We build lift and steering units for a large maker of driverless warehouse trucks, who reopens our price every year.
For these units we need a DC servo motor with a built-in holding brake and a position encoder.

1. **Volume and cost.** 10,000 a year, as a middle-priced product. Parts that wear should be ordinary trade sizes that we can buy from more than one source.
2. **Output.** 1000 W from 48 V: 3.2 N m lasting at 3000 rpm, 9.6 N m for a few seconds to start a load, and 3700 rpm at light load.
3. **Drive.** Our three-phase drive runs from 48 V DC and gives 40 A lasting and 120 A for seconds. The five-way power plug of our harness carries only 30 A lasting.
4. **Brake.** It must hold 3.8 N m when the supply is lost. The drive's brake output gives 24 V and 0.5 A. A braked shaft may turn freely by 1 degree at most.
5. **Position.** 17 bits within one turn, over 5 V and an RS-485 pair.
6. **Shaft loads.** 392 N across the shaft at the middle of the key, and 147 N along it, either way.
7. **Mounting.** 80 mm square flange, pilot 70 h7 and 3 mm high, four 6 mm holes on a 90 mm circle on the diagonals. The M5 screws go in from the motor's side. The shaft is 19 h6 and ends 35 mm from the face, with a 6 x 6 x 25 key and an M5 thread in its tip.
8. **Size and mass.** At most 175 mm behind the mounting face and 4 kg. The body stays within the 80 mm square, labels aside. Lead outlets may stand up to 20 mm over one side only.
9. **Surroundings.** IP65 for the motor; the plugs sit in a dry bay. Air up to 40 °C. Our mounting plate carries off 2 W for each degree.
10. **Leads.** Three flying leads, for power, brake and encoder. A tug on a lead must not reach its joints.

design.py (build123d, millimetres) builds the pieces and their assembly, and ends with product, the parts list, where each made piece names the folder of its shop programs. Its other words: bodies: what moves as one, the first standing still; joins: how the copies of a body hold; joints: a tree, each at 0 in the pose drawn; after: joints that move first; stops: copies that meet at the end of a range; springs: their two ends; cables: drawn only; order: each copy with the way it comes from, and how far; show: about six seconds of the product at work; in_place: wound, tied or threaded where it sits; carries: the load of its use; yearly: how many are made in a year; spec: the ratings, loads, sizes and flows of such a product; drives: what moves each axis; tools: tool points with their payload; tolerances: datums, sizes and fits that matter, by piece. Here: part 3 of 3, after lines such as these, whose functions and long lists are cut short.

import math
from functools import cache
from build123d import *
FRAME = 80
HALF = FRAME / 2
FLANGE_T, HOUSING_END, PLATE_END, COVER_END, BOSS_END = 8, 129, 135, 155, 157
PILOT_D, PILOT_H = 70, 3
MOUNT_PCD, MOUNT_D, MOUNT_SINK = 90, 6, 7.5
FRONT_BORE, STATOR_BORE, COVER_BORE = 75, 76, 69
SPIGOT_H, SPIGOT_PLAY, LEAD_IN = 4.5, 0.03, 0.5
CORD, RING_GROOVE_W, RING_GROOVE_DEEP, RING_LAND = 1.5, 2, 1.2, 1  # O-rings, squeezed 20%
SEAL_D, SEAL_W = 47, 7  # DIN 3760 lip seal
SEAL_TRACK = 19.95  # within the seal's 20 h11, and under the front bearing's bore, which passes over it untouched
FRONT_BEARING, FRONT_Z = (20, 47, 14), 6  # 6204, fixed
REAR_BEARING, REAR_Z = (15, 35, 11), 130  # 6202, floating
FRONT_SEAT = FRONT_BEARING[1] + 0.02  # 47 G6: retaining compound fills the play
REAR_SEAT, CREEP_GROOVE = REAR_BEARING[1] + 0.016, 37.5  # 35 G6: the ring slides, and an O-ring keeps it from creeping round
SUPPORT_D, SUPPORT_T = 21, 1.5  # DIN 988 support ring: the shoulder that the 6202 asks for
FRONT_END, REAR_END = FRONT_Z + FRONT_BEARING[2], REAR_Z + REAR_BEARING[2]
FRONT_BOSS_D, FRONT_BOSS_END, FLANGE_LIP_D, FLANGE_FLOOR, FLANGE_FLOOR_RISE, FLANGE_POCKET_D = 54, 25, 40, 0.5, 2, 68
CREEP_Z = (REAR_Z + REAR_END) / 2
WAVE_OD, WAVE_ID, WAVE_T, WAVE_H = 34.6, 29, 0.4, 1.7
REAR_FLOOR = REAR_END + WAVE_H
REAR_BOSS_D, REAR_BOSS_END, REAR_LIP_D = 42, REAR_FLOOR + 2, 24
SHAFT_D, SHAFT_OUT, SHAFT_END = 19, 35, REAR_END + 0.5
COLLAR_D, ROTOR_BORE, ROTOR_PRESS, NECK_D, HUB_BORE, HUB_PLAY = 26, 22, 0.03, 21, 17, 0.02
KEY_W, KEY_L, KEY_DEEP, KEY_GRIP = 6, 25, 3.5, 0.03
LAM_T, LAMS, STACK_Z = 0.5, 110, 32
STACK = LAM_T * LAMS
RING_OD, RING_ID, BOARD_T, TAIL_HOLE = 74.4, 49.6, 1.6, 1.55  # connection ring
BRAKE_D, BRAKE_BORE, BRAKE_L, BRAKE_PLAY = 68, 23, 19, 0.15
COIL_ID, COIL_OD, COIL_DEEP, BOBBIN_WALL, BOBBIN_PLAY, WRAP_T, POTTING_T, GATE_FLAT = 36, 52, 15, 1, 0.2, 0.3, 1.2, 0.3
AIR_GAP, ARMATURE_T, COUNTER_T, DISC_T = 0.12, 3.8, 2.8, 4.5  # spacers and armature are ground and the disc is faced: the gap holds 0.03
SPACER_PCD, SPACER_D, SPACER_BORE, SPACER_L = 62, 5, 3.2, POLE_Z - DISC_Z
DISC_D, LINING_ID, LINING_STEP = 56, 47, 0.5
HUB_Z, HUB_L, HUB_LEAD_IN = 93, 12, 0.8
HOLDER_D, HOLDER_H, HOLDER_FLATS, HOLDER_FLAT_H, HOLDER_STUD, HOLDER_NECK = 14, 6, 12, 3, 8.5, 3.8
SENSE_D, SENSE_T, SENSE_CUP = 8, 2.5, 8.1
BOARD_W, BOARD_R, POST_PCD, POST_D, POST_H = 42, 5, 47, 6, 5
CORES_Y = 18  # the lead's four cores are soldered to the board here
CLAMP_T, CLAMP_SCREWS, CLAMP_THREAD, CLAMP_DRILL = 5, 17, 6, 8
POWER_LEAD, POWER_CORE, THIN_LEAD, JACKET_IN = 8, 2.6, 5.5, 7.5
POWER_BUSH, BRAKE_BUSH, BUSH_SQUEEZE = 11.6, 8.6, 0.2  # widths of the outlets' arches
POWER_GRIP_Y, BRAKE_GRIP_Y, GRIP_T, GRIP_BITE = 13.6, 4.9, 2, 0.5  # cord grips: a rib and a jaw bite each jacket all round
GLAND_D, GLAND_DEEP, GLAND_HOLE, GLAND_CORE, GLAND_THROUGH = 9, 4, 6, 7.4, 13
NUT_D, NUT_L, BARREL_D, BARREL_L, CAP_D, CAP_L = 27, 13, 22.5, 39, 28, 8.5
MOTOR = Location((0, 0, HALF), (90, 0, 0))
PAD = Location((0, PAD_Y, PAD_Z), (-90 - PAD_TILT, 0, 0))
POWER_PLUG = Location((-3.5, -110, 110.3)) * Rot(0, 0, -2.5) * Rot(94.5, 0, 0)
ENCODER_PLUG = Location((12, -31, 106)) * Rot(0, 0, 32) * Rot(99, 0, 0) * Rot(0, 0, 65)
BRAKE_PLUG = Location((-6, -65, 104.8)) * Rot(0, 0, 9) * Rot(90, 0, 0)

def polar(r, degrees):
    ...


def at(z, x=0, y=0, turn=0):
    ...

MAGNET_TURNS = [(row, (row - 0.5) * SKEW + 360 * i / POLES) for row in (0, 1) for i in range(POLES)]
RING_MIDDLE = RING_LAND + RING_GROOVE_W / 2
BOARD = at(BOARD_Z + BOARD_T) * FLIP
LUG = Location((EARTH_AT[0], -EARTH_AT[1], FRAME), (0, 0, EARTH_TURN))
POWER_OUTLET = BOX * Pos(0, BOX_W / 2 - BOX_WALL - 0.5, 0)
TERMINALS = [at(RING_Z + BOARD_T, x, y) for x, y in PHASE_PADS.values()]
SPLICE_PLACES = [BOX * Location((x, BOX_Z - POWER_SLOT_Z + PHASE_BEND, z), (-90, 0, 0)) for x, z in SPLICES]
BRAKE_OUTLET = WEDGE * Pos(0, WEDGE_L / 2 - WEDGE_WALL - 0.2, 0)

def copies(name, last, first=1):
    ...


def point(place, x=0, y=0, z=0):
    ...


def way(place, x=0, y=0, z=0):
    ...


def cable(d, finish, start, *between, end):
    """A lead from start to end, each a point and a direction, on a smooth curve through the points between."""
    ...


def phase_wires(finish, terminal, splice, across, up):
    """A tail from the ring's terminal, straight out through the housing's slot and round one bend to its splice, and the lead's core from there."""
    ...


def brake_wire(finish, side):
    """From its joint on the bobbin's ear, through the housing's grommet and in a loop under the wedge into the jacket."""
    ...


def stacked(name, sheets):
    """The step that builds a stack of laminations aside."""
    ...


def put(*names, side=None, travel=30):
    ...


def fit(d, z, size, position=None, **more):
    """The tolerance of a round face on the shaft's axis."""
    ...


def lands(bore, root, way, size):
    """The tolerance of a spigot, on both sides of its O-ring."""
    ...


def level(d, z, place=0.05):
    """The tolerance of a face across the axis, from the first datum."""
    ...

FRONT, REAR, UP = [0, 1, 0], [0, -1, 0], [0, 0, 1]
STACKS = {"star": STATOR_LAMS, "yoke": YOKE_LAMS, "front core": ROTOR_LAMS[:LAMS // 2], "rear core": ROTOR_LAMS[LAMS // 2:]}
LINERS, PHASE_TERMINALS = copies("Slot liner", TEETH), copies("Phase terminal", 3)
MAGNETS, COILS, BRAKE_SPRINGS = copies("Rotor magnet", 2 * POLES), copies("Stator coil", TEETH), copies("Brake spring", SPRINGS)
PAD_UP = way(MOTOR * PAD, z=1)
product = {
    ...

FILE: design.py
    # Motor rail: 48 V (24 to 70) from the separate drive, 25 A lasting and 76 A for seconds; U, V, W run through the power lead to splices in the outlet box,
    # and from there by tails of silicone wire to the connection ring; earth goes to its lug.
    # Brake rail: 24 V, 0.42 A from the drive's brake output, through the brake lead to the coil; without it the springs hold the shaft.
    # Encoder rail: 5 V, 0.06 A from the drive, with the RS-485 pair, through the encoder lead, whose cores are soldered to the board.
    # Current limit, fuses, the brake coil's suppressor and the stop circuit are the drive's.
    # The cores run on through each jacket to the plug's pins; they are drawn up to the jacket's end
    "cables": [
        cable(POWER_LEAD, "black rubber", (point(POWER_OUTLET, 0, -JACKET_IN, POWER_BUSH / 2), FRONT), point(POWER_OUTLET, 0, 6, POWER_BUSH / 2), (3, -34, 93), (7, -9, 100),
              (13, 18, 106), (11, 27, 115), (3, 13, 121), (-1, -8, 120), (-2, -39, 116), (-3, -73, 114), point(POWER_PLUG, z=-4),
              end=(point(POWER_PLUG, z=NUT_L + 10), way(POWER_PLUG, z=1))),
        *[part for colour, terminal, splice, core in zip(("red plastic", "yellow plastic", "blue plastic"), TERMINALS, SPLICE_PLACES, ((-1.8, 0), (0, 1.8), (1.8, 0)))
          for part in phase_wires(colour, terminal, splice, *core)],
        cable(POWER_CORE, "#8fbf2a plastic", (point(LUG, 8, 0, 2.2), way(LUG, x=1)), point(LUG, 12, 0, 2.2), end=(point(POWER_OUTLET, 0, -JACKET_IN, POWER_BUSH / 2 - 1.8), FRONT)),
        cable(THIN_LEAD, "black rubber", (point(BRAKE_OUTLET, 0, -JACKET_IN, BRAKE_BUSH / 2), FRONT), point(BRAKE_OUTLET, 0, -1, BRAKE_BUSH / 2), point(BRAKE_OUTLET, 0, 3, BRAKE_BUSH / 2), (-5, -107, 93), (-11, -101, 102),
              (-15, -90, 106.5), (-16, -73, 104.5), (-14, -55, 96), (-11, -38, 89), (-8, -19, 91), (-6, 0, 99), (-7, 5, 108), (-11, -7, 116), (-13, -28, 115), (-11, -45, 110),
              end=(point(BRAKE_PLUG, z=-3), way(BRAKE_PLUG, z=1))),
        brake_wire("red plastic", -1), brake_wire("black plastic", 1),
        *[cable(1.8, colour, (point(BRAKE_PLUG, x / 2, 0, -4), way(BRAKE_PLUG, z=1)), end=(point(BRAKE_PLUG, x, 0, 7), way(BRAKE_PLUG, z=1)))
          for colour, x in (("red plastic", -2.1), ("black plastic", 2.1))],
        cable(THIN_LEAD + 1, "black rubber", ((-13, -28, 115), (0, -1, -0.2)), (-11, -45, 110), end=(point(BRAKE_PLUG, z=-3), way(BRAKE_PLUG, z=1))),  # heat-shrink sleeve
        cable(1.4, "black plastic", ((-2, -43, 120.6), (-1, -0.3, 0)), (-15, -51, 113), (-18, -54, 101), (-16, -53, 92.5), (-4, -46, 87), (7, -40, 92), (7, -39, 110),
              end=((-2, -43, 120.6), (-1, -0.3, 0))),  # twist tie round the folded leads
        cable(THIN_LEAD, "black rubber", (point(MOTOR * PAD, z=-GLAND_THROUGH - 1), PAD_UP), point(MOTOR * PAD, z=GRIP_T), point(MOTOR * PAD, z=CLAMP_T), (3, -138, 94.5), (7, -126, 96), (10, -104, 100), (8, -76, 100.5),
              (0, -52, 99), (-10, -43, 98), (-17, -32, 95), (-18, -18, 100), (-9, -10, 107), (1, -16, 111),
              end=(point(ENCODER_PLUG, z=7), way(ENCODER_PLUG, z=1))),
        *[cable(0.9, colour, (point(BOARD, x, CORES_Y, BOARD_T + 0.4), UP), end=(point(MOTOR * PAD, -x, 0, -GLAND_THROUGH - 1), PAD_UP))
          for colour, x in (("red plastic", 1.5), ("black plastic", 0.5), ("blue plastic", -0.5), ("yellow plastic", -1.5))],
    ],
    "order": [
        *[stacked(name, sheets) for name, sheets in STACKS.items()],
        {"group": "ring", "steps": [put("Connection ring-1"), put(*PHASE_TERMINALS, side=REAR, travel=5)]},  # with the three tails crimped in
        {"group": "stator", "steps": [
            put("@star"), put("Tooth insulator-1", side=FRONT, travel=10), put(*LINERS, side=REAR, travel=60), put("Tooth insulator-2", side=REAR, travel=10),
            # A flyer winds each tooth from outside, where the slots are 9 wide between the cheeks; the closed stator is varnished.
            {"put": COILS, "in_place": "wound"}, put("@yoke", side=FRONT, travel=65), put("@ring", side=REAR, travel=10)]},
        {"group": "rotor", "steps": [
            put("Shaft-1"), put("Balance ring-1", side=REAR, travel=115),
            put("@front core", side=REAR, travel=115), put("@rear core", side=REAR, travel=85), put("Balance ring-2", side=REAR, travel=60),
            *[put(magnet, side=way(at(0, turn=turn), x=1), travel=10) for magnet, (_, turn) in zip(MAGNETS, MAGNET_TURNS)],
            {"put": ["Rotor magnet band-1"], "in_place": "wound"},
            put("Hub key-1", side=[1, 0, 0]), put("Brake hub-1", side=REAR, travel=50), put("Hub circlip-1", side=REAR, travel=40),
            put("Support ring-1", side=REAR, travel=20)]},
        {"group": "front end", "steps": [
            put("Front flange-1"), put("Front bearing outer ring-1", "Front bearing inner ring-1", side=REAR), put("Bore circlip-1", side=REAR, travel=10),
            put("Flange O-ring-1", side=REAR, travel=20)]},
        # The stator drops into the heated housing with its tails trailing; they are then led out through the slot from the open rear end.
        {"group": "housing", "steps": [put("Stator housing-1"), put("@stator", side=REAR, travel=105), put("Stator screw, thread lock-1", side=UP, travel=10)]},
        {"group": "brake coil", "steps": [put("Brake bobbin-1"), {"put": ["Brake coil-1"], "in_place": "wound"}]},  # with its leads soldered on
        {"group": "brake", "steps": [
            put("Brake body-1"), put("@brake coil", side=FRONT, travel=20), {"put": ["Coil potting-1"], "in_place": "poured"},
            put(*BRAKE_SPRINGS, side=FRONT, travel=15), put("Brake armature-1", side=FRONT, travel=10), put(*copies("Brake spacer", 3), side=FRONT, travel=10),
            put("Friction disc-1", side=FRONT, travel=10), put("Counter plate-1", side=FRONT, travel=10), put(*copies("Counter plate screw, thread lock", 3), side=FRONT, travel=20)]},
        {"group": "rear end", "steps": [
            put("Rear plate-1"), put("Wave washer-1", side=FRONT, travel=20), put("Bearing O-ring-1", side=FRONT, travel=15),
            put("Plate O-ring-1", side=FRONT, travel=10), put("Cover O-ring-1", side=REAR, travel=10)]},
        {"group": "encoder", "steps": [put("Encoder board-1"), put("Angle sensor-1", "Microcontroller-1", "Line transceiver-1", side=FRONT, travel=10)]},  # with its lead soldered on
        # The motor is built up on its rotor, whose shaft stands on the anvil at each bearing's pressing: no press force passes through the balls.
        # With the shaft on its rear end, a sleeve through the seal's bore presses the front bearing on by its inner ring.
        put("@rotor"), put("@front end", side=FRONT, travel=65), put("Bearing circlip-1", side=FRONT, travel=45),
        # The shaft is then stood on its output end, and the housing is lowered over the magnets on a guide.
        put("@housing", side=REAR, travel=135), put(*copies("Housing screw, thread lock", 4), side=FRONT, travel=20),
        # The brake goes on alone and with no press: it is turned until its disc drops onto the hub, and its leads are led out of the housing.
        put("@brake", side=REAR, travel=45),
        # The rear bearing is pressed on by its inner ring, with the shaft's tip on the anvil and the flange hanging free;
        # the plate slides over it, guided by two studs in the released brake.
        put("Rear bearing outer ring-1", "Rear bearing inner ring-1", side=REAR, travel=15), put("@rear end", side=REAR, travel=20),
        put(*copies("Housing screw, thread lock", 8, 5), side=REAR, travel=20), put(*copies("Brake screw, thread lock", 3), side=REAR, travel=25),
        put("Magnet holder-1", side=REAR, travel=15), put("Encoder magnet-1", side=REAR, travel=10),
        put("Encoder bracket-1", side=REAR, travel=10), put("@encoder", side=REAR, travel=10), put(*copies("Board screw, thread lock", 4), side=REAR, travel=15),
        # The encoder lead is threaded through the cover before its outer plug is fitted, and slides there until its bush is clamped.
        put("Encoder cover-1", side=REAR, travel=25),
        put(*copies("Lock washer", 4), side=REAR, travel=20), put(*copies("Cover screw, thread lock", 4), side=REAR),
        put("Encoder bush-1", side=PAD_UP, travel=10), *[put(jaw, side=PAD_UP, travel=10) for jaw in copies("Encoder lead jaw", 2)], put("Encoder lead clamp-1", side=PAD_UP, travel=10), put(*copies("Encoder clamp screw, thread lock", 2), side=PAD_UP, travel=15),
        put("Earth lug-1", side=UP), put("Lock washer-5", side=UP), put("Earth screw-1", side=UP),
        # The power lead is spliced to the tails on top of the motor, before the box goes on.
        put("Box gasket-1", side=UP), put("Power lead jaw-1", side=UP), put(*copies("Phase splice", 3), side=UP),
        put("Power bush-1", side=UP), put("Outlet box-1", side=UP), put(*copies("Box screw, thread lock", 4), side=UP),
        put("Wire grommet-1", side=UP), put("Clamp gasket-1", side=UP), put("Brake lead jaw-1", side=UP),
        put("Brake bush-1", side=UP), put("Brake lead clamp-1", side=UP), put(*copies("Brake clamp screw, thread lock", 2), side=UP),
        put("Oil seal-1", side=FRONT, travel=45), put("Output key-1", side=[1, 0, 0], travel=10),
        put("Rating label-1", side=[-1, 0, 0], travel=10), put("Warning label-1", "Inspection sticker-1", side=REAR, travel=10),
        # The plugs are fitted to their leads and carried by them; they are put into their places from above
        put("Brake plug-1", side=UP), put("Encoder plug-1", "Encoder plug shell-1", side=UP),
        put("Power plug-1", "Power plug gland nut-1", "Power plug cap-1", "Cap tether-1", side=UP),
    ],
    "show": [{"move": {"brake": AIR_GAP}, "seconds": 0.5}, {"move": {"shaft": 720}, "seconds": 2.5}, {"move": {"shaft": 450}, "seconds": 1.2},
             {"move": {"shaft": 0}, "seconds": 1.3}, {"move": {"brake": 0}, "seconds": 0.5}],
    # Seats and spigots centre the rotor within 0.1 in its gap of 0.45. The lengths from the front bearing to the encoder keep its gap between 0.5 and 1.5.
    "tolerances": {
        "Shaft": {"general": "ISO 2768-mK", "datums": [[COLLAR_D / 2 - 1.5, 0, FRONT_END], [-FRONT_BEARING[0] / 2, 0, (FRONT_Z + FRONT_END) / 2]], "features": [
            fit(SHAFT_D, KEY_L / 2 - SHAFT_OUT, "h6", 0.02, ra=0.8), fit(SEAL_TRACK, SEAL_W / 2 - PILOT_H, "h8", ra=0.4),
            fit(FRONT_BEARING[0], (FRONT_Z + FRONT_END) / 2, "js5", ra=0.4), fit(REAR_BEARING[0], CREEP_Z, "js5", 0.02, ra=0.4),
            fit(ROTOR_BORE + ROTOR_PRESS, STACK_Z + STACK / 2, "js5", 0.02),
            level(HUB_BORE + 2, HUB_Z, 0.1), level(REAR_BEARING[0] + 0.6, REAR_Z - SUPPORT_T), level(HOLDER_D - 2, SHAFT_END)]},
        "Stator housing": {"general": "ISO 2768-mK", "datums": [[-HALF + 1, 0, FLANGE_T], [-FRONT_BORE / 2, 0, FLANGE_T + SPIGOT_H]], "features": [
            fit(FRONT_BORE, FLANGE_T + SPIGOT_H, "js6"), fit(STATOR_BORE, STACK_Z + STACK / 2, "js6", 0.02), level(FRAME - 2, HOUSING_END)]},
        "Front flange": {"general": "ISO 2768-mK", "datums": [[-HALF + 1, 0, FLANGE_T], [(SPIGOT_PLAY - FRONT_BORE) / 2, 0, FLANGE_T + RING_LAND / 2]], "features": [
            *lands(FRONT_BORE, FLANGE_T, 1, "js6"), fit(FRONT_SEAT, (FRONT_Z + FRONT_END) / 2, "js6", 0.02, ra=1.6),
            fit(PILOT_D, -PILOT_H / 2, "h7", 0.04), level(FLANGE_LIP_D + 3, FRONT_Z)]},
        "Rear plate": {"general": "ISO 2768-mK", "datums": [[-HALF + 1, 0, HOUSING_END], [(SPIGOT_PLAY - STATOR_BORE) / 2, 0, HOUSING_END - RING_LAND / 2]], "features": [
            *lands(STATOR_BORE, HOUSING_END, -1, "js6"), *[fit(REAR_SEAT, z, "js6", 0.02, ra=0.8) for z in (REAR_Z + 2, REAR_END - 2)],
            fit(BRAKE_D + BRAKE_PLAY, HOUSING_END - 2, "H8", 0.04), fit(REAR_LIP_D, REAR_FLOOR + 1, "H8", 0.04), *lands(COVER_BORE, PLATE_END, 1, "h7"),
            level(WAVE_ID, REAR_FLOOR), level(WAVE_ID, REAR_BOSS_END)]},
        "Encoder cover": {"general": "ISO 2768-mK", "features": [fit(COVER_BORE, PLATE_END + RING_MIDDLE, "H8")]},
        "Magnet holder": {"general": "ISO 2768-fH", "datums": [[HOLDER_D / 2 - 1, 0, 0]], "features": [level(SENSE_D / 2, HOLDER_H - SENSE_T)]},
        "Encoder bracket": {"datums": [[0, -BOARD_W / 2 + 3, 0]], "features": [{"at": [*polar((POST_PCD + POST_D) / 2 - 0.7, 45), POST_H], "place": 0.08}]},
        "Friction disc": {"datums": [[(DISC_D + LINING_ID) / 4, 0, 0]], "features": [level((DISC_D + LINING_ID) / 2, DISC_T, 0.02)]},
        "Brake armature": {"datums": [[-COIL_OD / 2, 0, 0]], "features": [level(COIL_OD, ARMATURE_T, 0.005)]},
        "Brake spacer": {"datums": [[SPACER_D / 2 - 0.4, 0, 0]], "features": [level(SPACER_D - 0.8, SPACER_L, 0.005)]},
    },
    "carries": [{"on": ["Shaft-1"], "newtons": 392}],
    "spec": {"grams": 3450, "volts": 48, "watts": 1000, "ip": 65, "rpm": 3700, "mates": [["Front flange-1", f"PCD {MOUNT_PCD}"]],
             "loads": [{"joint": "shaft", "newton_metres": 9.6}, {"on": "Shaft-1", "newtons": 147, "way": REAR, "at": point(at(-SHAFT_OUT))}]},
}
